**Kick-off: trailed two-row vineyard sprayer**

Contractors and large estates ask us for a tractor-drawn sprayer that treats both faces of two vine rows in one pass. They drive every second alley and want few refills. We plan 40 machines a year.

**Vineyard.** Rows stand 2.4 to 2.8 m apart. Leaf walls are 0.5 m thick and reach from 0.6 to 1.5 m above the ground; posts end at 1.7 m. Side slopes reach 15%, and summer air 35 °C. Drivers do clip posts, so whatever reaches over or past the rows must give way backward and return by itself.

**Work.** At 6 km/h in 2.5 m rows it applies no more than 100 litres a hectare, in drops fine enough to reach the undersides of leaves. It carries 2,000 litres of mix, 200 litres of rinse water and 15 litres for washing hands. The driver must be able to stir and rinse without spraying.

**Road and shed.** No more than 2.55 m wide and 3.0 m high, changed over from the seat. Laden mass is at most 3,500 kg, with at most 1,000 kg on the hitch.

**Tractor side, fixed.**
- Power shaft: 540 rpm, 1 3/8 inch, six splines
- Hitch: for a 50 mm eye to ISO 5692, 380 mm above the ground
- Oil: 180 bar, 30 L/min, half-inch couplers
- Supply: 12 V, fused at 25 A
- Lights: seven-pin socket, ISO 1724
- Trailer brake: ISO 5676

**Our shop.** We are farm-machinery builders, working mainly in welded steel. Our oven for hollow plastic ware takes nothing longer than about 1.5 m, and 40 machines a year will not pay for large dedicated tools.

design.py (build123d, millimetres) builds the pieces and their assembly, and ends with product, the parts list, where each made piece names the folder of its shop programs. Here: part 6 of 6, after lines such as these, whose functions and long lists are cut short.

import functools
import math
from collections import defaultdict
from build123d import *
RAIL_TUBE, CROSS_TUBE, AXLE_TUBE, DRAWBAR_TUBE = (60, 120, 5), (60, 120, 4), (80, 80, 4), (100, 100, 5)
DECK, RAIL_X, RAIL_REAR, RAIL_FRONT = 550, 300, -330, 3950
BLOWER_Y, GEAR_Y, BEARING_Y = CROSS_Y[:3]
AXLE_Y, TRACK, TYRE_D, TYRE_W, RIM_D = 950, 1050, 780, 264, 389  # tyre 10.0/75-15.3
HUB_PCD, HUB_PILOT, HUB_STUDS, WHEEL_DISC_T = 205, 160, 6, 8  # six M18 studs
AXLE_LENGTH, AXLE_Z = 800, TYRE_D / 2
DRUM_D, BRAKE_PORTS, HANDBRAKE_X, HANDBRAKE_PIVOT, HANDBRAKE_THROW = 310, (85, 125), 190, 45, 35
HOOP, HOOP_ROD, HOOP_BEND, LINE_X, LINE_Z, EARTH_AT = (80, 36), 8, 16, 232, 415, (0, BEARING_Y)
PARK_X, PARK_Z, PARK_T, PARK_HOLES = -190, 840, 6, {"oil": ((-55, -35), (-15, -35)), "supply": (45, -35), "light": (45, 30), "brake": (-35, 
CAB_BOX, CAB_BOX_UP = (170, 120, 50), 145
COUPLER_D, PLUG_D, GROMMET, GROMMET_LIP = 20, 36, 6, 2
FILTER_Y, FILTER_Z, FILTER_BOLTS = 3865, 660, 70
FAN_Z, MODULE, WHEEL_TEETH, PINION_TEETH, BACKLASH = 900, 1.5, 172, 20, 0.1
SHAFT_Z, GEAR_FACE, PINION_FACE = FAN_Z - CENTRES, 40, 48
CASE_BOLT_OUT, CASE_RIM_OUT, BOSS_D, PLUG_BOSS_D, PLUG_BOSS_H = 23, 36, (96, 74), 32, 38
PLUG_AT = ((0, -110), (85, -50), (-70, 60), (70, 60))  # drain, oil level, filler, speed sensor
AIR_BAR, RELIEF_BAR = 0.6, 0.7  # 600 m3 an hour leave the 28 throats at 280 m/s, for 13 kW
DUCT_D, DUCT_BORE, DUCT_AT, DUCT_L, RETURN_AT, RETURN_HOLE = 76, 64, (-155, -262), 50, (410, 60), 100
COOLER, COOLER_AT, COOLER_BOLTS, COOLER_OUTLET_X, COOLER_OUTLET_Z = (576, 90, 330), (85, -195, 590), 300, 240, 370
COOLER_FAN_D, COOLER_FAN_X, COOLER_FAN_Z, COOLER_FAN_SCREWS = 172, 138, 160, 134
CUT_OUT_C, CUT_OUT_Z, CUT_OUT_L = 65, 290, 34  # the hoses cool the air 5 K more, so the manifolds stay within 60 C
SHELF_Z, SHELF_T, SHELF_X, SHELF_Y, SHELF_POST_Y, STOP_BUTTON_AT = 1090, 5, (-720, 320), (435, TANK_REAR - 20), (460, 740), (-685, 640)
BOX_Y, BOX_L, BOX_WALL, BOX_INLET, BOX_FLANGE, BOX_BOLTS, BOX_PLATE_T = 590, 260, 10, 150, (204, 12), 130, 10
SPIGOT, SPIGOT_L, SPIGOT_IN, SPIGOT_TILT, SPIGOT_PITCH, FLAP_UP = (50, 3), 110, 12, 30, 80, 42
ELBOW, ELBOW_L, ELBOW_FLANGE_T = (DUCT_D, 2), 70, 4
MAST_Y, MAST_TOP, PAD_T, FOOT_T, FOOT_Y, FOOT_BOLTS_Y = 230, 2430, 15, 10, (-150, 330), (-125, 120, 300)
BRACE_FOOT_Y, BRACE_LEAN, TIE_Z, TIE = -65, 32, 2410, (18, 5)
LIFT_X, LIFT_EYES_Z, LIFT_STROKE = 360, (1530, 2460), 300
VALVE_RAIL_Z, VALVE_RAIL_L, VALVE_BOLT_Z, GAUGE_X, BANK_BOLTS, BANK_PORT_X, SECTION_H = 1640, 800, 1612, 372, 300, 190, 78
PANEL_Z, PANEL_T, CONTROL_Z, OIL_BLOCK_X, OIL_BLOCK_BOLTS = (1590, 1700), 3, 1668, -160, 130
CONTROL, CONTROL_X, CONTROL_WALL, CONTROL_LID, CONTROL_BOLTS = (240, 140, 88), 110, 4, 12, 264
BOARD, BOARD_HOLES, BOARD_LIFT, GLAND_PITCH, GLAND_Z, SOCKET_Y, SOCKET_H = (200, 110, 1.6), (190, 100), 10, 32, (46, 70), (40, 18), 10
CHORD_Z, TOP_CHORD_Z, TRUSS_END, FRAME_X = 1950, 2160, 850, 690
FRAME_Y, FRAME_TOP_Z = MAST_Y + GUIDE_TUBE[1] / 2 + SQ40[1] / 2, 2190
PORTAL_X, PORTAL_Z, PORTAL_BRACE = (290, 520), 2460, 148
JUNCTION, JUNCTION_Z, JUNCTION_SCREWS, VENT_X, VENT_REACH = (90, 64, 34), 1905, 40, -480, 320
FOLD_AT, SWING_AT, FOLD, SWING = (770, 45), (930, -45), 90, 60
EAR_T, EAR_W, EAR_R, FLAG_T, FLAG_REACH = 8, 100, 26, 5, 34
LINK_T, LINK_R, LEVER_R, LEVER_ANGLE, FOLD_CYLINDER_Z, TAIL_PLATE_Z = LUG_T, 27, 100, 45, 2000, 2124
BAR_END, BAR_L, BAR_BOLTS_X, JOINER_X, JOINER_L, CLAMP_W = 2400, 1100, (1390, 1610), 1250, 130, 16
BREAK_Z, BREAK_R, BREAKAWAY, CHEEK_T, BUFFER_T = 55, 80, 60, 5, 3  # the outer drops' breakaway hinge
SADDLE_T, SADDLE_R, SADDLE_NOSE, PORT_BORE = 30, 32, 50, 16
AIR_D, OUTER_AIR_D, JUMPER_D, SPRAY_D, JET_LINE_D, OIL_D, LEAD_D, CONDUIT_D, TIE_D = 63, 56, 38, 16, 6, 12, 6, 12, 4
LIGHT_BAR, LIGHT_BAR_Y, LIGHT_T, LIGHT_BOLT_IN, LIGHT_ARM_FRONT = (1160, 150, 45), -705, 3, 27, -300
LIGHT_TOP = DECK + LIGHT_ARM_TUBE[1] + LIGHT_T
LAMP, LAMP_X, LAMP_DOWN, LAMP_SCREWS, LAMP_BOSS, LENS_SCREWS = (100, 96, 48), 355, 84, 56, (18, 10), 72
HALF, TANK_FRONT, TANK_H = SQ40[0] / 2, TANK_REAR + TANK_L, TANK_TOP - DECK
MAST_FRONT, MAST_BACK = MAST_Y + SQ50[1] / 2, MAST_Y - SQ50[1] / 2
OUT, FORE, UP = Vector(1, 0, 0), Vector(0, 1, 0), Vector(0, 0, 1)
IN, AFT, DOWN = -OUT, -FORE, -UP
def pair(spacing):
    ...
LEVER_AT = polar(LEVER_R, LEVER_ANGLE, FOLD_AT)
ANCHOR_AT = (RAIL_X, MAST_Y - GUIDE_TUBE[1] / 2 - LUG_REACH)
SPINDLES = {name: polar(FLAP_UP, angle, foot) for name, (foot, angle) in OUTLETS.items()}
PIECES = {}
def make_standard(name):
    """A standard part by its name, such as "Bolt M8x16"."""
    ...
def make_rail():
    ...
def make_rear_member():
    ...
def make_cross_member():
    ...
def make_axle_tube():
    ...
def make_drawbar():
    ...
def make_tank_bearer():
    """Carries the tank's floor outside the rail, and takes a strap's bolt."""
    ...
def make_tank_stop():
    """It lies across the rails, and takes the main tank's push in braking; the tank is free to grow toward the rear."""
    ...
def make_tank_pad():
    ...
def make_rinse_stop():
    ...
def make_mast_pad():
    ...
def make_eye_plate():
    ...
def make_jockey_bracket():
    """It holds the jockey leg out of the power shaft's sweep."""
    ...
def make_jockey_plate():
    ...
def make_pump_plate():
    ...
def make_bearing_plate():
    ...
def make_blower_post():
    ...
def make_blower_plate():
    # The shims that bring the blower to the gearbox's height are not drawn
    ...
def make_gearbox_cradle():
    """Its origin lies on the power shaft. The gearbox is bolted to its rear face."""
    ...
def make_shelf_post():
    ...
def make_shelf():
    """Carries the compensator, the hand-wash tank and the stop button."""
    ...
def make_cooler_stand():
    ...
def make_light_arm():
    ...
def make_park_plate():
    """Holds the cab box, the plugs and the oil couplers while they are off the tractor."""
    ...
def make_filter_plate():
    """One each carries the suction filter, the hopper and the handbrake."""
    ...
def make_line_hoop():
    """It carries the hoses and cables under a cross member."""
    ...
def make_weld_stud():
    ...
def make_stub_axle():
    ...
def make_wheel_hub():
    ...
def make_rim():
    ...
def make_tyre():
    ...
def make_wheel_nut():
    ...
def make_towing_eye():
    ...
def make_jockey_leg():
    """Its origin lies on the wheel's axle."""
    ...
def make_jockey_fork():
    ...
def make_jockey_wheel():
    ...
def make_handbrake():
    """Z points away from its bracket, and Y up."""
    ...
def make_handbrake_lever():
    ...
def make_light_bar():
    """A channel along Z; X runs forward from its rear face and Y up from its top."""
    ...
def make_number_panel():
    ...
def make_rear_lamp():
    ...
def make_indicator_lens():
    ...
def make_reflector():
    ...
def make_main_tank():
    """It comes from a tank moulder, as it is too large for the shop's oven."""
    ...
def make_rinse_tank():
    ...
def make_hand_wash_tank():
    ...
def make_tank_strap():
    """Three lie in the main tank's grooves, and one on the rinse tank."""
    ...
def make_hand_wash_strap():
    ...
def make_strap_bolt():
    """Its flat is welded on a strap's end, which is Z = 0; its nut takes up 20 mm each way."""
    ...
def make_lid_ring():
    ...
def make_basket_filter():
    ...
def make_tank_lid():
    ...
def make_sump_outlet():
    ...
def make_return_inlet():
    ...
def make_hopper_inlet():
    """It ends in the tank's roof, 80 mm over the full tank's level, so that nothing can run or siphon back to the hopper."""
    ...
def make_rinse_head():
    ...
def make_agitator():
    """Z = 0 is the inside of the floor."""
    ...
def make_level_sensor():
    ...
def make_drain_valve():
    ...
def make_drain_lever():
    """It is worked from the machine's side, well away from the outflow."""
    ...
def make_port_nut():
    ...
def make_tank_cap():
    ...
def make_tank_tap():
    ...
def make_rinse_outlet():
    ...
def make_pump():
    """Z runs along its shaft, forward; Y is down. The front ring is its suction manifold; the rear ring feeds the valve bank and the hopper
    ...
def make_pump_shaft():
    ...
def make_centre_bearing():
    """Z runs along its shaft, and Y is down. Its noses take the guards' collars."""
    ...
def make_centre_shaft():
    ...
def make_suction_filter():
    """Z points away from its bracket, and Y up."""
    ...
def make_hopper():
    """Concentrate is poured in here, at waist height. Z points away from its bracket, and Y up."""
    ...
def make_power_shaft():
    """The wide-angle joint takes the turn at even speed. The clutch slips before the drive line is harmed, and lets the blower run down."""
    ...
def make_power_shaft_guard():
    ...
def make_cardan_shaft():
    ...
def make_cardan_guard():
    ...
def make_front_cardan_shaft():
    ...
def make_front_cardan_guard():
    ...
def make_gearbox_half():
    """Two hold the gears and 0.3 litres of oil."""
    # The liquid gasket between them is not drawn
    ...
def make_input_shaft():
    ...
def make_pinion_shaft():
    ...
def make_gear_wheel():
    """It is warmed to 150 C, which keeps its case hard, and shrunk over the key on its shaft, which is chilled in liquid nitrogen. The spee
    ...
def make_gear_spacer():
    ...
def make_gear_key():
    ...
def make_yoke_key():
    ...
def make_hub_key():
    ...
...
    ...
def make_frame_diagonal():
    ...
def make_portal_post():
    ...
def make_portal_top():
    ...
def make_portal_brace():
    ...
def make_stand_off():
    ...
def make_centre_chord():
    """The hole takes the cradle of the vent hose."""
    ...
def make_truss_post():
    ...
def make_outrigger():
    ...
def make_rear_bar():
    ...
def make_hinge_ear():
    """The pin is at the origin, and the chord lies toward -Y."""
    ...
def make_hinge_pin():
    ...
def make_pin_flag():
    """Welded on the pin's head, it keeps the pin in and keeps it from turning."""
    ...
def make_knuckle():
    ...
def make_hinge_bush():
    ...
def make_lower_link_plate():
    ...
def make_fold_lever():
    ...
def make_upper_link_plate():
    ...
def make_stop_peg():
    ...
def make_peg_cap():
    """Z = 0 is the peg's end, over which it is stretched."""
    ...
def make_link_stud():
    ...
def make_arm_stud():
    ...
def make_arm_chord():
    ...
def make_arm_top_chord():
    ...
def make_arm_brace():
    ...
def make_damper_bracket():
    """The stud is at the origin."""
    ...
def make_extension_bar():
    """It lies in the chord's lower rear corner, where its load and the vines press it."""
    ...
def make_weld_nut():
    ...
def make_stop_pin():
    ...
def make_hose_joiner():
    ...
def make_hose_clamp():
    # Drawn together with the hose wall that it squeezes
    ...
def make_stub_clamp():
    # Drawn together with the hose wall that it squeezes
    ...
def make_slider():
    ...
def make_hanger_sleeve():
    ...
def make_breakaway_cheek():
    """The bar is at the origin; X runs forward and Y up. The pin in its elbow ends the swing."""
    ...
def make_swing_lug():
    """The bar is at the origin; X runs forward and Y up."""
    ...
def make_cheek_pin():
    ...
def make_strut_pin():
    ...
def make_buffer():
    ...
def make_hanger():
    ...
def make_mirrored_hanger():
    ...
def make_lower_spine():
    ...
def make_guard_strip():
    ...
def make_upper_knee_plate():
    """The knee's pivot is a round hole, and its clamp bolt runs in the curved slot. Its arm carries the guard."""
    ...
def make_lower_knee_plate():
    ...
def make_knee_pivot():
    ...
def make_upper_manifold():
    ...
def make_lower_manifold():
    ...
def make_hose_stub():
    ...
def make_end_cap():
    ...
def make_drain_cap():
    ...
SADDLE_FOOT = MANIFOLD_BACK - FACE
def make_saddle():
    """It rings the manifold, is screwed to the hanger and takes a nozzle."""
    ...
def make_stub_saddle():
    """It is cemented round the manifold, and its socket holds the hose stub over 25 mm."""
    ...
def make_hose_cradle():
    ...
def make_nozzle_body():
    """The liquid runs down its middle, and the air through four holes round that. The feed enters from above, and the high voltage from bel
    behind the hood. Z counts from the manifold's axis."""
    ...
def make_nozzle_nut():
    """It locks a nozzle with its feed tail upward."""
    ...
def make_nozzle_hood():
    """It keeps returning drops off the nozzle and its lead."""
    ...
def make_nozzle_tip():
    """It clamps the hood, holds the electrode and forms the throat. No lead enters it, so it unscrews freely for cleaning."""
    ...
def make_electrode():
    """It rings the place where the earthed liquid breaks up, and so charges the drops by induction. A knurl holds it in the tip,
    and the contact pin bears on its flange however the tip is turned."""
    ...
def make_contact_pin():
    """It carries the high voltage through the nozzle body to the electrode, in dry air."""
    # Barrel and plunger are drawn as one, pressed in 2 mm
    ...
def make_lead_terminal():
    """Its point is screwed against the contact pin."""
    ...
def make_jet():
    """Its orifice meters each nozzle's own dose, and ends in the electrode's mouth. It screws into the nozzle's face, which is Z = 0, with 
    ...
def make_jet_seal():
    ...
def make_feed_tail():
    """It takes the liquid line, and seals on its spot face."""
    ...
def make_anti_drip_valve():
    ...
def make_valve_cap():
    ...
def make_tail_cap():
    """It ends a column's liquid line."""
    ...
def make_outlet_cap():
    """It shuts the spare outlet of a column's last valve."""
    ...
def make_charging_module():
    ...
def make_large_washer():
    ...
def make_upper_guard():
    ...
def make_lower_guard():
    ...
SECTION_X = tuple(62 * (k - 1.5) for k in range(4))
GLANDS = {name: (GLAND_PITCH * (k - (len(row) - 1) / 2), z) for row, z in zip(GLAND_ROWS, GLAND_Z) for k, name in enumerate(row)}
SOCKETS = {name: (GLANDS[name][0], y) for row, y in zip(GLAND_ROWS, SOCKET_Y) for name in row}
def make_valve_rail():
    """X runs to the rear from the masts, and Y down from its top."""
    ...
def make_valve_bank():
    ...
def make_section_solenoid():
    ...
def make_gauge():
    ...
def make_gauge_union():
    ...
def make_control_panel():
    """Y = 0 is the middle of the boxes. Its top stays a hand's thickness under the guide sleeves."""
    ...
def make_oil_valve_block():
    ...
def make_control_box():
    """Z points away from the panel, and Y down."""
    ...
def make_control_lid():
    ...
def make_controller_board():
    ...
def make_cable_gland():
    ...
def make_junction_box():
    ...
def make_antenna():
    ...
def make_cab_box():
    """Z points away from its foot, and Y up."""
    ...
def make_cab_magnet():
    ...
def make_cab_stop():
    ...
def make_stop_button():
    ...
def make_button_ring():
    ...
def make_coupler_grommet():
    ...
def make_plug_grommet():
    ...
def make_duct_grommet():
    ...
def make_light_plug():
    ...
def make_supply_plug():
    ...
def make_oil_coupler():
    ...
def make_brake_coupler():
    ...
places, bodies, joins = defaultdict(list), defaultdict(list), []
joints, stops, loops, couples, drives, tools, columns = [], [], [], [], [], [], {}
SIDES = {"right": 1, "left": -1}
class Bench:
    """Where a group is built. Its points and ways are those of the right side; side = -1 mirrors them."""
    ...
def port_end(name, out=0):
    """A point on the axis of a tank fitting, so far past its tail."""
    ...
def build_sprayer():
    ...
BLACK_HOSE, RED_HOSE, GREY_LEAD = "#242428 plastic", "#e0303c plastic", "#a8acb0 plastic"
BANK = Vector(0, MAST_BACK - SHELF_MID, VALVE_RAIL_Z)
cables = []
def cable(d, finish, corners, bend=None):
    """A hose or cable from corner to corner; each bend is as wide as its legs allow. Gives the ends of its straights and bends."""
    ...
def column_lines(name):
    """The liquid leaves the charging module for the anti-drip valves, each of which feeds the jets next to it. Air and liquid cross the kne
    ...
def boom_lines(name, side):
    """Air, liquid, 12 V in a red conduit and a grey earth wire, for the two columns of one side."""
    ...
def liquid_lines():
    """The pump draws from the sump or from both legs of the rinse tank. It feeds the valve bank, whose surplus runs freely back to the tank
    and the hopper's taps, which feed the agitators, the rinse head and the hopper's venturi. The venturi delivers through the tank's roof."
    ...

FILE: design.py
def air_lines():
    b, box = Bench("chassis"), Vector(0, BOX_Y, SHELF_Z)
    outlet = Vector(COOLER_AT) + (COOLER_OUTLET_X, COOLER[1], COOLER_OUTLET_Z)
    hole, cup = Vector(RETURN_AT[0], MAST_FRONT, FAN_Z + RETURN_AT[1]), box + (ELBOW_L, 0, -ELBOW_FLANGE_T - ELBOW_L)
    cable(DUCT_D + 4, BLACK_HOSE, b.run(outlet, outlet + FORE * 70, hole + AFT * 150, hole + FORE * 80, cup + OUT * 340, cup))
    bypass, vent = box + UP * SHELF_T + spigot_axis("bypass", -SPIGOT_PITCH, SPIGOT_L), Vector(VENT_X, 0, CHORD_Z - HALF - SADDLE_FOOT)
    # The vent hose hangs in a bight to the rear, which the boom takes up as it rises
    cable(AIR_D, BLACK_HOSE, b.run(bypass, bypass + IN * 160, (vent.X - VENT_REACH, 430, bypass.Z), (vent.X - VENT_REACH, -30, 1450))
          + b.on(body="boom").run(vent + IN * VENT_REACH, vent + IN * (SADDLE_T / 2 + CLAMP_W)))


def parked(name, at=None):
    x, z = at or PARK_HOLES[name]
    return Vector(PARK_X + x, RAIL_FRONT + PARK_T + GROMMET_LIP + 62, PARK_Z + z)


def slack(plug, x, reach, low=150):
    """From a parked plug to its lane under the frame, a line hangs in a loop that is long enough to reach the tractor."""
    return [plug, plug + FORE * reach, (plug.X, plug.Y + reach, low), (x, plug.Y + 60, low), (x, plug.Y + 60, LINE_Z)]


def over_axle(x):
    return [(x, AXLE_Y + y, LINE_Z + up) for y, up in ((-150, 0), (-70, 50), (70, 50), (150, 0))]


def oil_lines():
    b, block_at = Bench("chassis"), Vector(OIL_BLOCK_X, MAST_FRONT + PANEL_T + 25, CONTROL_Z)
    under_tie = TIE_Z - LIFT_STROKE - 60  # the folds' hoses cross the frame so low that they stay under the masts' tie when the boom is up
    for k, at in enumerate(PARK_HOLES["oil"]):
        lane, apart, port = Vector(18 * k - LINE_X - 18, 0, LINE_Z), Vector(-18 * k, 18 * k, 0), block_at + (30 * k - 40, 0, -45)
        under_tank = b.run(*slack(parked("oil", at), lane.X, 400), *over_axle(lane.X)[::-1], lane + FORE * (560 + apart.Y))
        riser = b.run(lane + (0, 560 + apart.Y, 230), apart + (-360, 560, 660), apart + (-360, 400, 760), apart + (-360, 400, 1250), port + DOWN * 105, port)
        cable(OIL_D, BLACK_HOSE, under_tank + riser, 100)
    for name, side in SIDES.items():
        s, heading = b.on(side), (Vector(LEVER_AT) - Vector(ANCHOR_AT)).normalized()
        for k, inward in enumerate((6, -6)):
            flank, port = block_at + (side * (OIL_BLOCK_BOLTS / 2 - 11), 12, 18 + 16 * k), Vector(LIFT_X + 32, MAST_Y, LIFT_EYES_Z[0] + LIFT_ROOM[k] + inward)
            lane = 1790 + 18 * k
            corner = flank + OUT * side * (56 - 16 * k)
            cable(OIL_D, BLACK_HOSE, b.run(flank, corner, (corner.X, 345, lane)) + s.run((440, 345, lane), (480, 260, port.Z), port + OUT * 45, port), 45)
            top, port = block_at + (side * (14 + 28 * k), 0, 45), Vector(*ANCHOR_AT, FOLD_CYLINDER_Z + 37) + heading * (FOLD_ROOM[k] + inward)
            lane = 40 + 16 * k + 8 * side
            cable(OIL_D, BLACK_HOSE, b.run(top, (top.X, top.Y, 1860), (top.X, 420, 1860), (top.X, 460, 1600), (top.X + lane, 620, 1600), (top.X + lane, 560, 2000))
                  + b.on(side, "boom").run((215 + 16 * k, 340, under_tie), (215 + 16 * k, 150, under_tie + 24 * k), (360 - 30 * k, 150, 2125 + 16 * k), port + UP * (88 + 16 * k))
                  + b.on(side, f"{name} fold cylinder tube").run(port), 60)


def brake_lines():
    """A hose from the tractor's brake valve works both drums on the road; the handbrake's two cables work them when parked."""
    b, lane, low = Bench("chassis"), 38 - LINE_X, LINE_Z - 16
    hose, wire = (Vector(AXLE_LENGTH / 2, AXLE_Y + y, AXLE_Z) for y in BRAKE_PORTS)
    cable(OIL_D, BLACK_HOSE, b.run(*slack(parked("brake"), lane, 460, 120), (lane, 1250, LINE_Z)) + b.on(-1).run((-lane, hose.Y, AXLE_Z), hose), 60)
    cable(OIL_D, BLACK_HOSE, b.on(-1).run(hose) + b.run(hose))
    for k, side in enumerate(SIDES.values()):
        x, anchor = LINE_X + 8 - 12 * k, Vector(HANDBRAKE_X + 10 * side, RAIL_FRONT + EAR_T + 14, FILTER_Z - 60)
        cable(8, BLACK_HOSE, b.run(anchor, anchor + DOWN * 60, (x - 32, anchor.Y + 20, low), (x - 32, 3520, low), (x, 3400, low), (x, wire.Y + 120, low), (x, wire.Y, AXLE_Z - 12))
              + b.on(side).run(wire + (-80, 0, -12), wire + IN * 40, wire), 80)

def leads(junctions):
    b, box = Bench("chassis"), Vector(CONTROL_X, MAST_FRONT + PANEL_T, CONTROL_Z)

    def lead(name, drop, corners, d=LEAD_D):
        (x, y), socket = GLANDS[name], SOCKETS[name][1]
        inside = b.run(box + (x, BOARD_LIFT + BOARD[2] + SOCKET_H, -socket), box + (x, y, -socket), box + (x, y, -CONTROL[1] / 2 - drop))
        cable(d, BLACK_HOSE, inside + corners, 5 * d)

    def along_rail(k, end):
        x = LINE_X + 18 - 12 * k
        return b.run((x, 380 + 12 * k, 1300), (x, 370 + 12 * k, LINE_Z), *over_axle(x), (x, end, LINE_Z))

    supply, cab = parked("supply"), Vector(PARK_X - CAB_BOX[0] / 2 - 16, RAIL_FRONT + PARK_T + CAB_BOX[2] / 2, PARK_Z + CAB_BOX_UP)
    lead("supply", 90, along_rail(0, 4020) + b.run((LINE_X + 18, 4020, 295), (supply.X, 4020, 295), *slack(supply, supply.X, 400)[3::-1]), 8)
    lead("cab", 80, along_rail(1, 4040) + b.run((LINE_X + 6, 4040, 275), (cab.X - 40, 4040, 275), (cab.X - 40, 4100, 150), (cab.X - 40, 4650, 150),
                                                (cab.X - 40, 4650, cab.Z), cab + IN * 40, cab), 8)
    lead("level", 70, along_rail(2, 2150) + b.run((LINE_X + 30, 2230, 400), (LINE_X, 2290, 330), (0, 2300, 330), port_end("level", 50), port_end("level")))
    button = Vector(*STOP_BUTTON_AT, SHELF_Z + SHELF_T - 44)
    lead("stop", 40, b.run((-60, 340, 1400), (-60, 340, 1050), (-250, 600, 1000), button + DOWN * 50, button))
    motors = [Vector(COOLER_AT) + (x, -COOLER[1] / 2 - 46, COOLER_FAN_Z - 37) for x in pair(2 * COOLER_FAN_X)]
    splice = Vector(COOLER_AT[0], RAIL_REAR + 20, DECK - 20)
    lead("fans", 170, b.run((245, 200, 1420), (245, 200, splice.Z), (splice.X, -100, splice.Z), splice, motors[1] + DOWN * 100, motors[1]), 8)
    cable(LEAD_D, BLACK_HOSE, b.run(splice + FORE * 40, splice, motors[0] + DOWN * 100, motors[0]), 5 * LEAD_D)
    cut_out = Vector(COOLER_AT) + (COOLER_OUTLET_X, COOLER[1] / 2 + CUT_OUT_L, CUT_OUT_Z)
    cable(LEAD_D, BLACK_HOSE, b.run((245, 200, cut_out.Z + 80), (245, 200, cut_out.Z), cut_out + FORE * 70, cut_out), 5 * LEAD_D)
    for name, side in SIDES.items():
        lead(f"{name} columns", 100, b.run((side * 225, 290, 1470), (side * 225, 225, 1320), (side * 225, 110, 1320), (side * 270, 110, 1700)) + junctions[name], 8)
    block_top = Vector(OIL_BLOCK_X, box.Y + 88, box.Z)
    lead("oil valves", 60, b.run(block_top + (0, 40, -130), block_top + FORE * 40, block_top), 8)
    end_switch = Vector(LIFT_X + END_SWITCH_REACH, MAST_Y, LIFT_EYES_Z[0] + END_SWITCH_Z)
    for side in SIDES.values():  # the lift's end switches share the oil valves' cable
        cable(LEAD_D, BLACK_HOSE, b.run(block_top, block_top + FORE * 40, (block_top.X, 370, 1800))
              + b.on(side).run((500, 370, 1800), (500, MAST_Y, 1850), (500, MAST_Y, end_switch.Z), end_switch), 5 * LEAD_D)
    terminal = BANK + (0, 20, 11)
    lead("valve bank", 70, b.run(terminal + (0, 34, -124), terminal + FORE * 34, terminal), 8)
    for x in SECTION_X:
        head = BANK + (x, 26, SECTION_H + 40)
        cable(5, BLACK_HOSE, b.run(terminal, terminal + FORE * 24, terminal + (x, 24, 30), head + FORE * 20, head), 15)
    actuator = Vector(SPINDLES["right"][0], BOX_Y - BOX_L / 2 - BOX_PLATE_T - 40, SHELF_Z + SHELF_T + SPINDLES["right"][1] + 52)
    lead("flaps", 100, b.run(actuator + UP * 80, actuator))
    sensor, clutch = Vector(PLUG_AT[3][0], GEAR_Y - PLUG_BOSS_H - 26, SHAFT_Z + PLUG_AT[3][1]), CLUTCH_TERMINAL + (0, BLOWER_Y, FAN_Z)
    lead("blower", 110, b.run((190, 400, 1300), (190, 400, FAN_Z), clutch + OUT * 60, clutch), 8)
    cable(LEAD_D, BLACK_HOSE, b.run(clutch, clutch + OUT * 40, sensor + (42, -50, 0), sensor + AFT * 40, sensor), 4 * LEAD_D)
    antenna = Vector(0, FRAME_Y + 65, FRAME_TOP_Z + HALF + 6)
    lead("antenna", 45, b.run((200, 420, 1560), (110, 440, 1500), (0, 460, 1400)) + b.on(body="boom").run((0, 430, 1700), antenna + FORE * 50, antenna))

    lamps, lane = [Vector(x, LIGHT_BAR_Y + LAMP_BOSS[1], LIGHT_TOP - LAMP_DOWN) for x in pair(2 * LAMP_X)], 22 - LINE_X
    cable(8, BLACK_HOSE, b.run(*slack(parked("light"), lane, 430, 175), *over_axle(lane)[::-1], (lane, -450, LINE_Z), (lane, -560, lamps[0].Z - 12),
                               (lane, lamps[0].Y + 30, lamps[0].Z - 12), lamps[0] + FORE * 30, lamps[0]))
    cable(LEAD_D, BLACK_HOSE, b.run(lamps[0], lamps[0] + FORE * 30, lamps[1] + FORE * 30, lamps[1]))
    x, y = EARTH_AT
    cable(LEAD_D, "steel", b.run((x, y - 5, DECK - CROSS_TUBE[1] - 4), (x, y - 40, DECK - CROSS_TUBE[1] - 4), (x, y - 140, 4), (x, y - 300, 4)))


def hoses_and_cables():
    for name in columns:
        column_lines(name)
    leads({name: boom_lines(name, side) for name, side in SIDES.items()})
    liquid_lines()
    air_lines()
    oil_lines()
    brake_lines()


if __name__ == "__main__":
    order = build_sprayer()
    assembly = Compound(children=[
        *[at * make_rail() for at in places["Rail"]],  # Rail
        *[at * make_rear_member() for at in places["Rear member"]],  # Rear member
        *[at * make_cross_member() for at in places["Cross member"]],  # Cross member
        *[at * make_axle_tube() for at in places["Axle tube"]],  # Axle tube
        *[at * make_drawbar() for at in places["Drawbar"]],  # Drawbar
        *[at * make_tank_bearer() for at in places["Tank bearer"]],  # Tank bearer
        *[at * make_tank_stop() for at in places["Tank stop"]],  # Tank stop
        *[at * make_tank_pad() for at in places["Tank pad"]],  # Tank pad
        *[at * make_rinse_stop() for at in places["Rinse stop"]],  # Rinse stop
        *[at * make_mast_pad() for at in places["Mast pad"]],  # Mast pad
        *[at * make_eye_plate() for at in places["Eye plate"]],  # Eye plate
        *[at * make_jockey_bracket() for at in places["Jockey bracket"]],  # Jockey bracket
        *[at * make_jockey_plate() for at in places["Jockey plate"]],  # Jockey plate
        *[at * make_pump_plate() for at in places["Pump plate"]],  # Pump plate
        *[at * make_bearing_plate() for at in places["Bearing plate"]],  # Bearing plate
        *[at * make_blower_post() for at in places["Blower post"]],  # Blower post
        *[at * make_blower_plate() for at in places["Blower plate"]],  # Blower plate
        *[at * make_gearbox_cradle() for at in places["Gearbox cradle"]],  # Gearbox cradle
        *[at * make_shelf_post() for at in places["Shelf post"]],  # Shelf post
        *[at * make_shelf() for at in places["Shelf"]],  # Shelf
        *[at * make_cooler_stand() for at in places["Cooler stand"]],  # Cooler stand
        *[at * make_light_arm() for at in places["Light arm"]],  # Light arm
        *[at * make_park_plate() for at in places["Park plate"]],  # Park plate
        *[at * make_filter_plate() for at in places["Filter plate"]],  # Filter plate
        *[at * make_line_hoop() for at in places["Line hoop"]],  # Line hoop
        *[at * make_weld_stud() for at in places["Weld stud"]],  # Weld stud
        *[at * make_stub_axle() for at in places["Stub axle"]],  # Stub axle
        *[at * make_wheel_hub() for at in places["Wheel hub"]],  # Wheel hub
        *[at * make_rim() for at in places["Rim"]],  # Rim
        *[at * make_tyre() for at in places["Tyre"]],  # Tyre
        *[at * make_wheel_nut() for at in places["Wheel nut"]],  # Wheel nut
        *[at * make_towing_eye() for at in places["Towing eye"]],  # Towing eye
        *[at * make_jockey_leg() for at in places["Jockey leg"]],  # Jockey leg
        *[at * make_jockey_fork() for at in places["Jockey fork"]],  # Jockey fork
        *[at * make_jockey_wheel() for at in places["Jockey wheel"]],  # Jockey wheel
        *[at * make_handbrake() for at in places["Handbrake"]],  # Handbrake
        *[at * make_handbrake_lever() for at in places["Handbrake lever"]],  # Handbrake lever
        *[at * make_light_bar() for at in places["Light bar"]],  # Light bar
        *[at * make_number_panel() for at in places["Number panel"]],  # Number panel
        *[at * make_rear_lamp() for at in places["Rear lamp"]],  # Rear lamp
        *[at * make_indicator_lens() for at in places["Indicator lens"]],  # Indicator lens
        *[at * make_reflector() for at in places["Reflector"]],  # Reflector
        *[at * make_main_tank() for at in places["Main tank"]],  # Main tank
        *[at * make_rinse_tank() for at in places["Rinse tank"]],  # Rinse tank
        *[at * make_hand_wash_tank() for at in places["Hand wash tank"]],  # Hand wash tank
        *[at * make_tank_strap() for at in places["Tank strap"]],  # Tank strap
        *[at * make_hand_wash_strap() for at in places["Hand wash strap"]],  # Hand wash strap
        *[at * make_strap_bolt() for at in places["Strap bolt"]],  # Strap bolt
        *[at * make_lid_ring() for at in places["Lid ring"]],  # Lid ring
        *[at * make_basket_filter() for at in places["Basket filter"]],  # Basket filter
        *[at * make_tank_lid() for at in places["Tank lid"]],  # Tank lid
        *[at * make_sump_outlet() for at in places["Sump outlet"]],  # Sump outlet
        *[at * make_return_inlet() for at in places["Return inlet"]],  # Return inlet
        *[at * make_hopper_inlet() for at in places["Hopper inlet"]],  # Hopper inlet
        *[at * make_rinse_head() for at in places["Rinse head"]],  # Rinse head
        *[at * make_agitator() for at in places["Agitator"]],  # Agitator
        *[at * make_level_sensor() for at in places["Level sensor"]],  # Level sensor
        *[at * make_drain_valve() for at in places["Drain valve"]],  # Drain valve
        *[at * make_drain_lever() for at in places["Drain lever"]],  # Drain lever
        *[at * make_port_nut() for at in places["Port nut"]],  # Port nut
        *[at * make_tank_cap() for at in places["Tank cap"]],  # Tank cap
        *[at * make_tank_tap() for at in places["Tank tap"]],  # Tank tap
        *[at * make_rinse_outlet() for at in places["Rinse outlet"]],  # Rinse outlet
        *[at * make_pump() for at in places["Pump"]],  # Pump
        *[at * make_pump_shaft() for at in places["Pump shaft"]],  # Pump shaft
        *[at * make_centre_bearing() for at in places["Centre bearing"]],  # Centre bearing
        *[at * make_centre_shaft() for at in places["Centre shaft"]],  # Centre shaft
        *[at * make_suction_filter() for at in places["Suction filter"]],  # Suction filter
        *[at * make_hopper() for at in places["Hopper"]],  # Hopper
        *[at * make_power_shaft() for at in places["Power shaft"]],  # Power shaft
        *[at * make_power_shaft_guard() for at in places["Power shaft guard"]],  # Power shaft guard
        *[at * make_cardan_shaft() for at in places["Cardan shaft"]],  # Cardan shaft
        *[at * make_cardan_guard() for at in places["Cardan guard"]],  # Cardan guard
        *[at * make_front_cardan_shaft() for at in places["Front cardan shaft"]],  # Front cardan shaft
        *[at * make_front_cardan_guard() for at in places["Front cardan guard"]],  # Front cardan guard
        *[at * make_gearbox_half() for at in places["Gearbox half"]],  # Gearbox half
        *[at * make_input_shaft() for at in places["Input shaft"]],  # Input shaft
        *[at * make_pinion_shaft() for at in places["Pinion shaft"]],  # Pinion shaft
        *[at * make_gear_wheel() for at in places["Gear wheel"]],  # Gear wheel
        *[at * make_gear_spacer() for at in places["Gear spacer"]],  # Gear spacer
        *[at * make_gear_key() for at in places["Gear key"]],  # Gear key
        *[at * make_yoke_key() for at in places["Yoke key"]],  # Yoke key
        *[at * make_hub_key() for at in places["Hub key"]],  # Hub key
        *[at * make_input_inner_ring() for at in places["Input inner ring"]],  # Input inner ring
        *[at * make_input_outer_ring() for at in places["Input outer ring"]],  # Input outer ring
        *[at * make_fan_inner_ring() for at in places["Fan inner ring"]],  # Fan inner ring
        *[at * make_fan_outer_ring() for at in places["Fan outer ring"]],  # Fan outer ring
        *[at * make_input_seal() for at in places["Input seal"]],  # Input seal
        *[at * make_fan_seal() for at in places["Fan seal"]],  # Fan seal
        *[at * make_input_end_cap() for at in places["Input end cap"]],  # Input end cap
        *[at * make_fan_end_cap() for at in places["Fan end cap"]],  # Fan end cap
        *[at * make_oil_plug() for at in places["Oil plug"]],  # Oil plug
        *[at * make_breather() for at in places["Breather"]],  # Breather
        *[at * make_speed_sensor() for at in places["Speed sensor"]],  # Speed sensor
        *[at * make_blower() for at in places["Blower"]],  # Blower
        *[at * make_blower_coupling() for at in places["Blower coupling"]],  # Blower coupling
        *[at * make_fan_plate() for at in places["Fan plate"]],  # Fan plate
        *[at * make_right_wing() for at in places["Right wing"]],  # Right wing
        *[at * make_left_wing() for at in places["Left wing"]],  # Left wing
        *[at * make_air_filter() for at in places["Air filter"]],  # Air filter
        *[at * make_filter_nut() for at in places["Filter nut"]],  # Filter nut
        *[at * make_duct_hose() for at in places["Duct hose"]],  # Duct hose
        *[at * make_duct_clamp() for at in places["Duct clamp"]],  # Duct clamp
        *[at * make_return_clamp() for at in places["Return clamp"]],  # Return clamp
        *[at * make_cooler() for at in places["Cooler"]],  # Cooler
        *[at * make_thermal_switch() for at in places["Thermal switch"]],  # Thermal switch
        *[at * make_cooler_fan() for at in places["Cooler fan"]],  # Cooler fan
        *[at * make_cooler_fan_rotor() for at in places["Cooler fan rotor"]],  # Cooler fan rotor
        *[at * make_compensator() for at in places["Compensator"]],  # Compensator
        *[at * make_inlet_collar() for at in places["Inlet collar"]],  # Inlet collar
        *[at * make_spigot() for at in places["Spigot"]],  # Spigot
        *[at * make_spindle_seal() for at in places["Spindle seal"]],  # Spindle seal
        *[at * make_spindle_plate() for at in places["Spindle plate"]],  # Spindle plate
        *[at * make_elbow_flange() for at in places["Elbow flange"]],  # Elbow flange
        *[at * make_elbow_leg() for at in places["Elbow leg"]],  # Elbow leg
        *[at * make_flap() for at in places["Flap"]],  # Flap
        *[at * make_flap_spindle() for at in places["Flap spindle"]],  # Flap spindle
        *[at * make_flap_crank() for at in places["Flap crank"]],  # Flap crank
        *[at * make_flap_coupler() for at in places["Flap coupler"]],  # Flap coupler
        *[at * make_crank_pin() for at in places["Crank pin"]],  # Crank pin
        *[at * make_spindle_pin() for at in places["Spindle pin"]],  # Spindle pin
        *[at * make_flap_actuator() for at in places["Flap actuator"]],  # Flap actuator
        *[at * make_actuator_output() for at in places["Actuator output"]],  # Actuator output
        *[at * make_spigot_cap() for at in places["Spigot cap"]],  # Spigot cap
        *[at * make_mast() for at in places["Mast"]],  # Mast
        *[at * make_crush_sleeve() for at in places["Crush sleeve"]],  # Crush sleeve
        *[at * make_mast_foot() for at in places["Mast foot"]],  # Mast foot
        *[at * make_mast_brace() for at in places["Mast brace"]],  # Mast brace
        *[at * make_mast_tie() for at in places["Mast tie"]],  # Mast tie
        *[at * make_rest_strut() for at in places["Rest strut"]],  # Rest strut
        *[at * make_rest_post() for at in places["Rest post"]],  # Rest post
        *[at * make_rest_fork() for at in places["Rest fork"]],  # Rest fork
        *[at * make_mast_plug() for at in places["Mast plug"]],  # Mast plug
        *[at * make_tube_plug() for at in places["Tube plug"]],  # Tube plug
        *[at * make_cylinder_lug() for at in places["Cylinder lug"]],  # Cylinder lug
        *[at * make_anchor_lug() for at in places["Anchor lug"]],  # Anchor lug
        *[at * make_cylinder_pin() for at in places["Cylinder pin"]],  # Cylinder pin
        *[at * make_lift_barrel() for at in places["Lift barrel"]],  # Lift barrel
        *[at * make_lift_rod() for at in places["Lift rod"]],  # Lift rod
        *[at * make_fold_barrel() for at in places["Fold barrel"]],  # Fold barrel
        *[at * make_fold_rod() for at in places["Fold rod"]],  # Fold rod
        *[at * make_damper_tube() for at in places["Damper tube"]],  # Damper tube
        *[at * make_damper_rod() for at in places["Damper rod"]],  # Damper rod
        *[at * make_strut_tube() for at in places["Strut tube"]],  # Strut tube
        *[at * make_strut_rod() for at in places["Strut rod"]],  # Strut rod
        *[at * make_guide_sleeve() for at in places["Guide sleeve"]],  # Guide sleeve
        *[at * make_guide_bush() for at in places["Guide bush"]],  # Guide bush
        *[at * make_frame_beam() for at in places["Frame beam"]],  # Frame beam
        *[at * make_frame_post() for at in places["Frame post"]],  # Frame post
        *[at * make_frame_diagonal() for at in places["Frame diagonal"]],  # Frame diagonal
        *[at * make_portal_post() for at in places["Portal post"]],  # Portal post
        *[at * make_portal_top() for at in places["Portal top"]],  # Portal top
        *[at * make_portal_brace() for at in places["Portal brace"]],  # Portal brace
        *[at * make_stand_off() for at in places["Stand off"]],  # Stand off
        *[at * make_centre_chord() for at in places["Centre chord"]],  # Centre chord
        *[at * make_truss_post() for at in places["Truss post"]],  # Truss post
        *[at * make_outrigger() for at in places["Outrigger"]],  # Outrigger
        *[at * make_rear_bar() for at in places["Rear bar"]],  # Rear bar
        *[at * make_hinge_ear() for at in places["Hinge ear"]],  # Hinge ear
        *[at * make_hinge_pin() for at in places["Hinge pin"]],  # Hinge pin
        *[at * make_pin_flag() for at in places["Pin flag"]],  # Pin flag
        *[at * make_knuckle() for at in places["Knuckle"]],  # Knuckle
        *[at * make_hinge_bush() for at in places["Hinge bush"]],  # Hinge bush
        *[at * make_lower_link_plate() for at in places["Lower link plate"]],  # Lower link plate
        *[at * make_fold_lever() for at in places["Fold lever"]],  # Fold lever
        *[at * make_upper_link_plate() for at in places["Upper link plate"]],  # Upper link plate
        *[at * make_stop_peg() for at in places["Stop peg"]],  # Stop peg
        *[at * make_peg_cap() for at in places["Peg cap"]],  # Peg cap
        *[at * make_link_stud() for at in places["Link stud"]],  # Link stud
        *[at * make_arm_stud() for at in places["Arm stud"]],  # Arm stud
        *[at * make_arm_chord() for at in places["Arm chord"]],  # Arm chord
        *[at * make_arm_top_chord() for at in places["Arm top chord"]],  # Arm top chord
        *[at * make_arm_brace() for at in places["Arm brace"]],  # Arm brace
        *[at * make_damper_bracket() for at in places["Damper bracket"]],  # Damper bracket
        *[at * make_extension_bar() for at in places["Extension bar"]],  # Extension bar
        *[at * make_weld_nut() for at in places["Weld nut"]],  # Weld nut
        *[at * make_stop_pin() for at in places["Stop pin"]],  # Stop pin
        *[at * make_hose_joiner() for at in places["Hose joiner"]],  # Hose joiner
        *[at * make_hose_clamp() for at in places["Hose clamp"]],  # Hose clamp
        *[at * make_stub_clamp() for at in places["Stub clamp"]],  # Stub clamp
        *[at * make_slider() for at in places["Slider"]],  # Slider
        *[at * make_hanger_sleeve() for at in places["Hanger sleeve"]],  # Hanger sleeve
        *[at * make_breakaway_cheek() for at in places["Breakaway cheek"]],  # Breakaway cheek
        *[at * make_swing_lug() for at in places["Swing lug"]],  # Swing lug
        *[at * make_cheek_pin() for at in places["Cheek pin"]],  # Cheek pin
        *[at * make_strut_pin() for at in places["Strut pin"]],  # Strut pin
        *[at * make_buffer() for at in places["Buffer"]],  # Buffer
        *[at * make_hanger() for at in places["Hanger"]],  # Hanger
        *[at * make_mirrored_hanger() for at in places["Mirrored hanger"]],  # Mirrored hanger
        *[at * make_lower_spine() for at in places["Lower spine"]],  # Lower spine
        *[at * make_guard_strip() for at in places["Guard strip"]],  # Guard strip
        *[at * make_upper_knee_plate() for at in places["Upper knee plate"]],  # Upper knee plate
        *[at * make_lower_knee_plate() for at in places["Lower knee plate"]],  # Lower knee plate
        *[at * make_knee_pivot() for at in places["Knee pivot"]],  # Knee pivot
        *[at * make_upper_manifold() for at in places["Upper manifold"]],  # Upper manifold
        *[at * make_lower_manifold() for at in places["Lower manifold"]],  # Lower manifold
        *[at * make_hose_stub() for at in places["Hose stub"]],  # Hose stub
        *[at * make_end_cap() for at in places["End cap"]],  # End cap
        *[at * make_drain_cap() for at in places["Drain cap"]],  # Drain cap
        *[at * make_saddle() for at in places["Saddle"]],  # Saddle
        *[at * make_stub_saddle() for at in places["Stub saddle"]],  # Stub saddle
        *[at * make_hose_cradle() for at in places["Hose cradle"]],  # Hose cradle
        *[at * make_nozzle_body() for at in places["Nozzle body"]],  # Nozzle body
        *[at * make_nozzle_nut() for at in places["Nozzle nut"]],  # Nozzle nut
        *[at * make_nozzle_hood() for at in places["Nozzle hood"]],  # Nozzle hood
        *[at * make_nozzle_tip() for at in places["Nozzle tip"]],  # Nozzle tip
        *[at * make_electrode() for at in places["Electrode"]],  # Electrode
        *[at * make_contact_pin() for at in places["Contact pin"]],  # Contact pin
        *[at * make_lead_terminal() for at in places["Lead terminal"]],  # Lead terminal
        *[at * make_jet() for at in places["Jet"]],  # Jet
        *[at * make_jet_seal() for at in places["Jet seal"]],  # Jet seal
        *[at * make_feed_tail() for at in places["Feed tail"]],  # Feed tail
        *[at * make_anti_drip_valve() for at in places["Anti drip valve"]],  # Anti drip valve
        *[at * make_valve_cap() for at in places["Valve cap"]],  # Valve cap
        *[at * make_tail_cap() for at in places["Tail cap"]],  # Tail cap
        *[at * make_outlet_cap() for at in places["Outlet cap"]],  # Outlet cap
        *[at * make_charging_module() for at in places["Charging module"]],  # Charging module
        *[at * make_large_washer() for at in places["Large washer"]],  # Large washer
        *[at * make_upper_guard() for at in places["Upper guard"]],  # Upper guard
        *[at * make_lower_guard() for at in places["Lower guard"]],  # Lower guard
        *[at * make_valve_rail() for at in places["Valve rail"]],  # Valve rail
        *[at * make_valve_bank() for at in places["Valve bank"]],  # Valve bank
        *[at * make_section_solenoid() for at in places["Section solenoid"]],  # Section solenoid
        *[at * make_gauge() for at in places["Gauge"]],  # Gauge
        *[at * make_gauge_union() for at in places["Gauge union"]],  # Gauge union
        *[at * make_control_panel() for at in places["Control panel"]],  # Control panel
        *[at * make_oil_valve_block() for at in places["Oil valve block"]],  # Oil valve block
        *[at * make_control_box() for at in places["Control box"]],  # Control box
        *[at * make_control_lid() for at in places["Control lid"]],  # Control lid
        *[at * make_controller_board() for at in places["Controller board"]],  # Controller board
        *[at * make_cable_gland() for at in places["Cable gland"]],  # Cable gland
        *[at * make_junction_box() for at in places["Junction box"]],  # Junction box
        *[at * make_antenna() for at in places["Antenna"]],  # Antenna
        *[at * make_cab_box() for at in places["Cab box"]],  # Cab box
        *[at * make_cab_magnet() for at in places["Cab magnet"]],  # Cab magnet
        *[at * make_cab_stop() for at in places["Cab stop"]],  # Cab stop
        *[at * make_stop_button() for at in places["Stop button"]],  # Stop button
        *[at * make_button_ring() for at in places["Button ring"]],  # Button ring
        *[at * make_coupler_grommet() for at in places["Coupler grommet"]],  # Coupler grommet
        *[at * make_plug_grommet() for at in places["Plug grommet"]],  # Plug grommet
        *[at * make_duct_grommet() for at in places["Duct grommet"]],  # Duct grommet
        *[at * make_light_plug() for at in places["Light plug"]],  # Light plug
        *[at * make_supply_plug() for at in places["Supply plug"]],  # Supply plug
        *[at * make_oil_coupler() for at in places["Oil coupler"]],  # Oil coupler
        *[at * make_brake_coupler() for at in places["Brake coupler"]],  # Brake coupler
        *[at * make_standard("Lock nut M6") for at in places["Lock nut M6"]],  # Lock nut M6
        *[at * make_standard("Bolt M16x35") for at in places["Bolt M16x35"]],  # Bolt M16x35
        *[at * make_standard("Bolt M12x25") for at in places["Bolt M12x25"]],  # Bolt M12x25
        *[at * make_standard("Bolt M8x16") for at in places["Bolt M8x16"]],  # Bolt M8x16
        *[at * make_standard("Dowel 8x20") for at in places["Dowel 8x20"]],  # Dowel 8x20

        *[at * make_standard("Bolt M8x30") for at in places["Bolt M8x30"]],  # Bolt M8x30
        *[at * make_standard("Lock nut M8") for at in places["Lock nut M8"]],  # Lock nut M8
        *[at * make_standard("Bolt M10x20") for at in places["Bolt M10x20"]],  # Bolt M10x20
        *[at * make_standard("Insert M6x10") for at in places["Insert M6x10"]],  # Insert M6x10
        *[at * make_standard("Insert M5x8") for at in places["Insert M5x8"]],  # Insert M5x8
        *[at * make_standard("Cap screw M5x12") for at in places["Cap screw M5x12"]],  # Cap screw M5x12
        *[at * make_standard("Cap screw M6x20") for at in places["Cap screw M6x20"]],  # Cap screw M6x20
        *[at * make_standard("Tapping screw 3.9x19") for at in places["Tapping screw 3.9x19"]],  # Tapping screw 3.9x19
        *[at * make_standard("Lock nut M10") for at in places["Lock nut M10"]],  # Lock nut M10
        *[at * make_standard("Washer M12") for at in places["Washer M12"]],  # Washer M12
        *[at * make_standard("Bolt M10x70") for at in places["Bolt M10x70"]],  # Bolt M10x70
        *[at * make_standard("E-clip 12") for at in places["E-clip 12"]],  # E-clip 12
        *[at * make_standard("Cap screw M8x12") for at in places["Cap screw M8x12"]],  # Cap screw M8x12
        *[at * make_standard("Button screw M8x12") for at in places["Button screw M8x12"]],  # Button screw M8x12
        *[at * make_standard("Cap screw M6x12") for at in places["Cap screw M6x12"]],  # Cap screw M6x12
        *[at * make_standard("Cap screw M6x16") for at in places["Cap screw M6x16"]],  # Cap screw M6x16
        *[at * make_standard("Bolt M6x16") for at in places["Bolt M6x16"]],  # Bolt M6x16
        *[at * make_standard("Pan screw M3x8") for at in places["Pan screw M3x8"]],  # Pan screw M3x8
        *[at * make_standard("Pan screw M4x20") for at in places["Pan screw M4x20"]],  # Pan screw M4x20
        *[at * make_standard("Button screw M6x12") for at in places["Button screw M6x12"]],  # Button screw M6x12
        *[at * make_standard("E-clip 9") for at in places["E-clip 9"]],  # E-clip 9
        *[at * make_standard("Cap screw M8x16") for at in places["Cap screw M8x16"]],  # Cap screw M8x16
        *[at * make_standard("Button screw M8x16") for at in places["Button screw M8x16"]],  # Button screw M8x16
        *[at * make_standard("Washer M8") for at in places["Washer M8"]],  # Washer M8
        *[at * make_standard("Bolt M8x20") for at in places["Bolt M8x20"]],  # Bolt M8x20
        *[at * make_standard("Jam nut M8") for at in places["Jam nut M8"]],  # Jam nut M8
        *[at * make_standard("Button screw M5x12") for at in places["Button screw M5x12"]],  # Button screw M5x12
        *[at * make_standard("Lock nut M5") for at in places["Lock nut M5"]],  # Lock nut M5
        *[at * make_standard("Pan screw M4x16") for at in places["Pan screw M4x16"]],  # Pan screw M4x16
        *[at * make_standard("Lock nut M4") for at in places["Lock nut M4"]],  # Lock nut M4
    ])

    product = {
        "name": "Two-row over-the-row vineyard sprayer",
        "yearly": 40,

        "pieces": PIECES,
        "bodies": bodies,
        "joins": joins,
        "joints": joints,
        "stops": stops,
        "loops": loops,
        "couples": couples,
        "drives": drives,
        "tools": tools,
        "rolls": {"along": list(FORE), "wheels": [["right wheel", "Tyre-1"], ["left wheel", "Tyre-2"], ["jockey wheel", "Jockey wheel-1"]]},
        # Supply rails
        #   12 V, 25 A fuse: tractor socket (DIN 9680) - supply cable - controller board
        #   12 V logic, 1 A fuse: cab box, receiver, speed sensor, the lift's end switches, and the stop loop: stop button (stop cable) - stop button of the cab box (cab cable) - relay coil,
        #      and the transistor that arms all fifteen gate drivers, so that a stop cuts the outputs even past a welded contact
        #   12 V switched, 22 A: from that relay, a 40 A automotive DC one; it stays on the board, and feeds every valve, fan, clutch and charging module through a resettable
        #      fuse (1, 2.5 or 5 A) and a high-side switch, and both motors through H-bridges that limit at 2 A; the power shaft is stopped from the tractor
        #   5 V, 0.5 A: regulator on the board, for the processor, the CAN chips and the sensors
        #   12 V road lights, 8 A: tractor socket (ISO 1724) - light cable - left lamp - right lamp
        #   oil: tractor couplers, 180 bar - two hoses - valve block, 80 bar - two hoses to each cylinder; brake coupler - hose - both wheel cylinders
        #   1.2 kV, 0.3 mA: made inside each charging module - a lead to each nozzle's terminal - contact pin - electrode; the liquid is earthed in the module,
        #      and the grey wire bonds module and hanger across the hinges to the junction box, the board's ground and the frame, which the chain earths
        # Drives and sensors: driver or input, cable
        #   commands and display: cab box, CAN with a TVS array at its socket, cab cable; lift and folds move only while their switch is held
        #   lift and both folds: six coils of 1.5 A, a high-side switch each, oil valves cable; the gate drivers of the four fold coils are armed only while
        #      the end switches of both lift cylinders are closed, so that a broken wire leaves the folds dead
        #   four section valves of 0.5 A, a high-side switch each; regulator 1 A, H-bridge; flow meter and pressure sensor, inputs; valve bank cable
        #   flap actuator 1.3 A, H-bridge; its potentiometer, analogue input; flaps cable
        #   blower clutch 3.3 A, high-side switch by way of the thermal switch; speed sensor, counter input; blower cable
        #   cooler fans 3.3 A, a high-side switch each; thermal switch, in the clutch's supply and on an input; fans cable
        #   charging modules 0.25 A, a high-side switch and an input for the charge signal for each side, columns cables by way of the junction boxes
        #   level sensor, analogue input; receiver and modem, serial port; a cable each
        "cables": cables,
        "order": order,
        "show": [
            {"move": {"boom": LIFT_STROKE, "right flaps": 90}, "seconds": 0.6},
            {"move": {"right fold": FOLD, "left fold": FOLD}, "seconds": 1},
            {"move": {"boom": 0}, "seconds": 0.5},
            {"move": {"boom": LIFT_STROKE}, "seconds": 0.5},
            {"move": {"right fold": 0, "left fold": 0}, "seconds": 1},
            {"move": {"boom": 0}, "seconds": 0.5},
            {"move": {"roll": 1500, "power shaft": 720, "right flaps": 0, "right cooler fan": 1440, "left cooler fan": 1440}, "seconds": 1.5, "steady": True},
            {"move": {"right outer breakaway": BREAKAWAY, "left swing": SWING / 2}, "seconds": 0.5},
            {"move": {"right outer breakaway": 0, "left swing": 0}, "seconds": 0.5},
        ],
        "carries": [{"on": ["Main tank-1"], "newtons": 20000}, {"on": ["Rinse tank-1"], "newtons": 2000}],
        "spec": {
            "size": [2 * BAR_END, None, PORTAL_Z + HALF],
            "grams": 850000,
            "volts": 12,
            "watts": 260,
            "loads": [{"joint": "power shaft", "newton_metres": 390}, {"in": "Compensator-1", "bar": RELIEF_BAR}, {"in": "Upper manifold-1", "bar": RELIEF_BAR}],
            "flows": [{"of": "air", "bar": AIR_BAR, "in": [ELBOW_L - 5, BOX_Y, SHELF_Z - ELBOW_FLANGE_T - ELBOW_L], "bore": 14,
                       "out": list(Vector(0, BOX_Y, SHELF_Z + SHELF_T) + spigot_axis("right", SPIGOT_PITCH, SPIGOT_L - 5)), "open": {"right flaps": 0}}],
            "mates": [["Rim-1", f"PCD {HUB_PCD}"]],
        },
    }
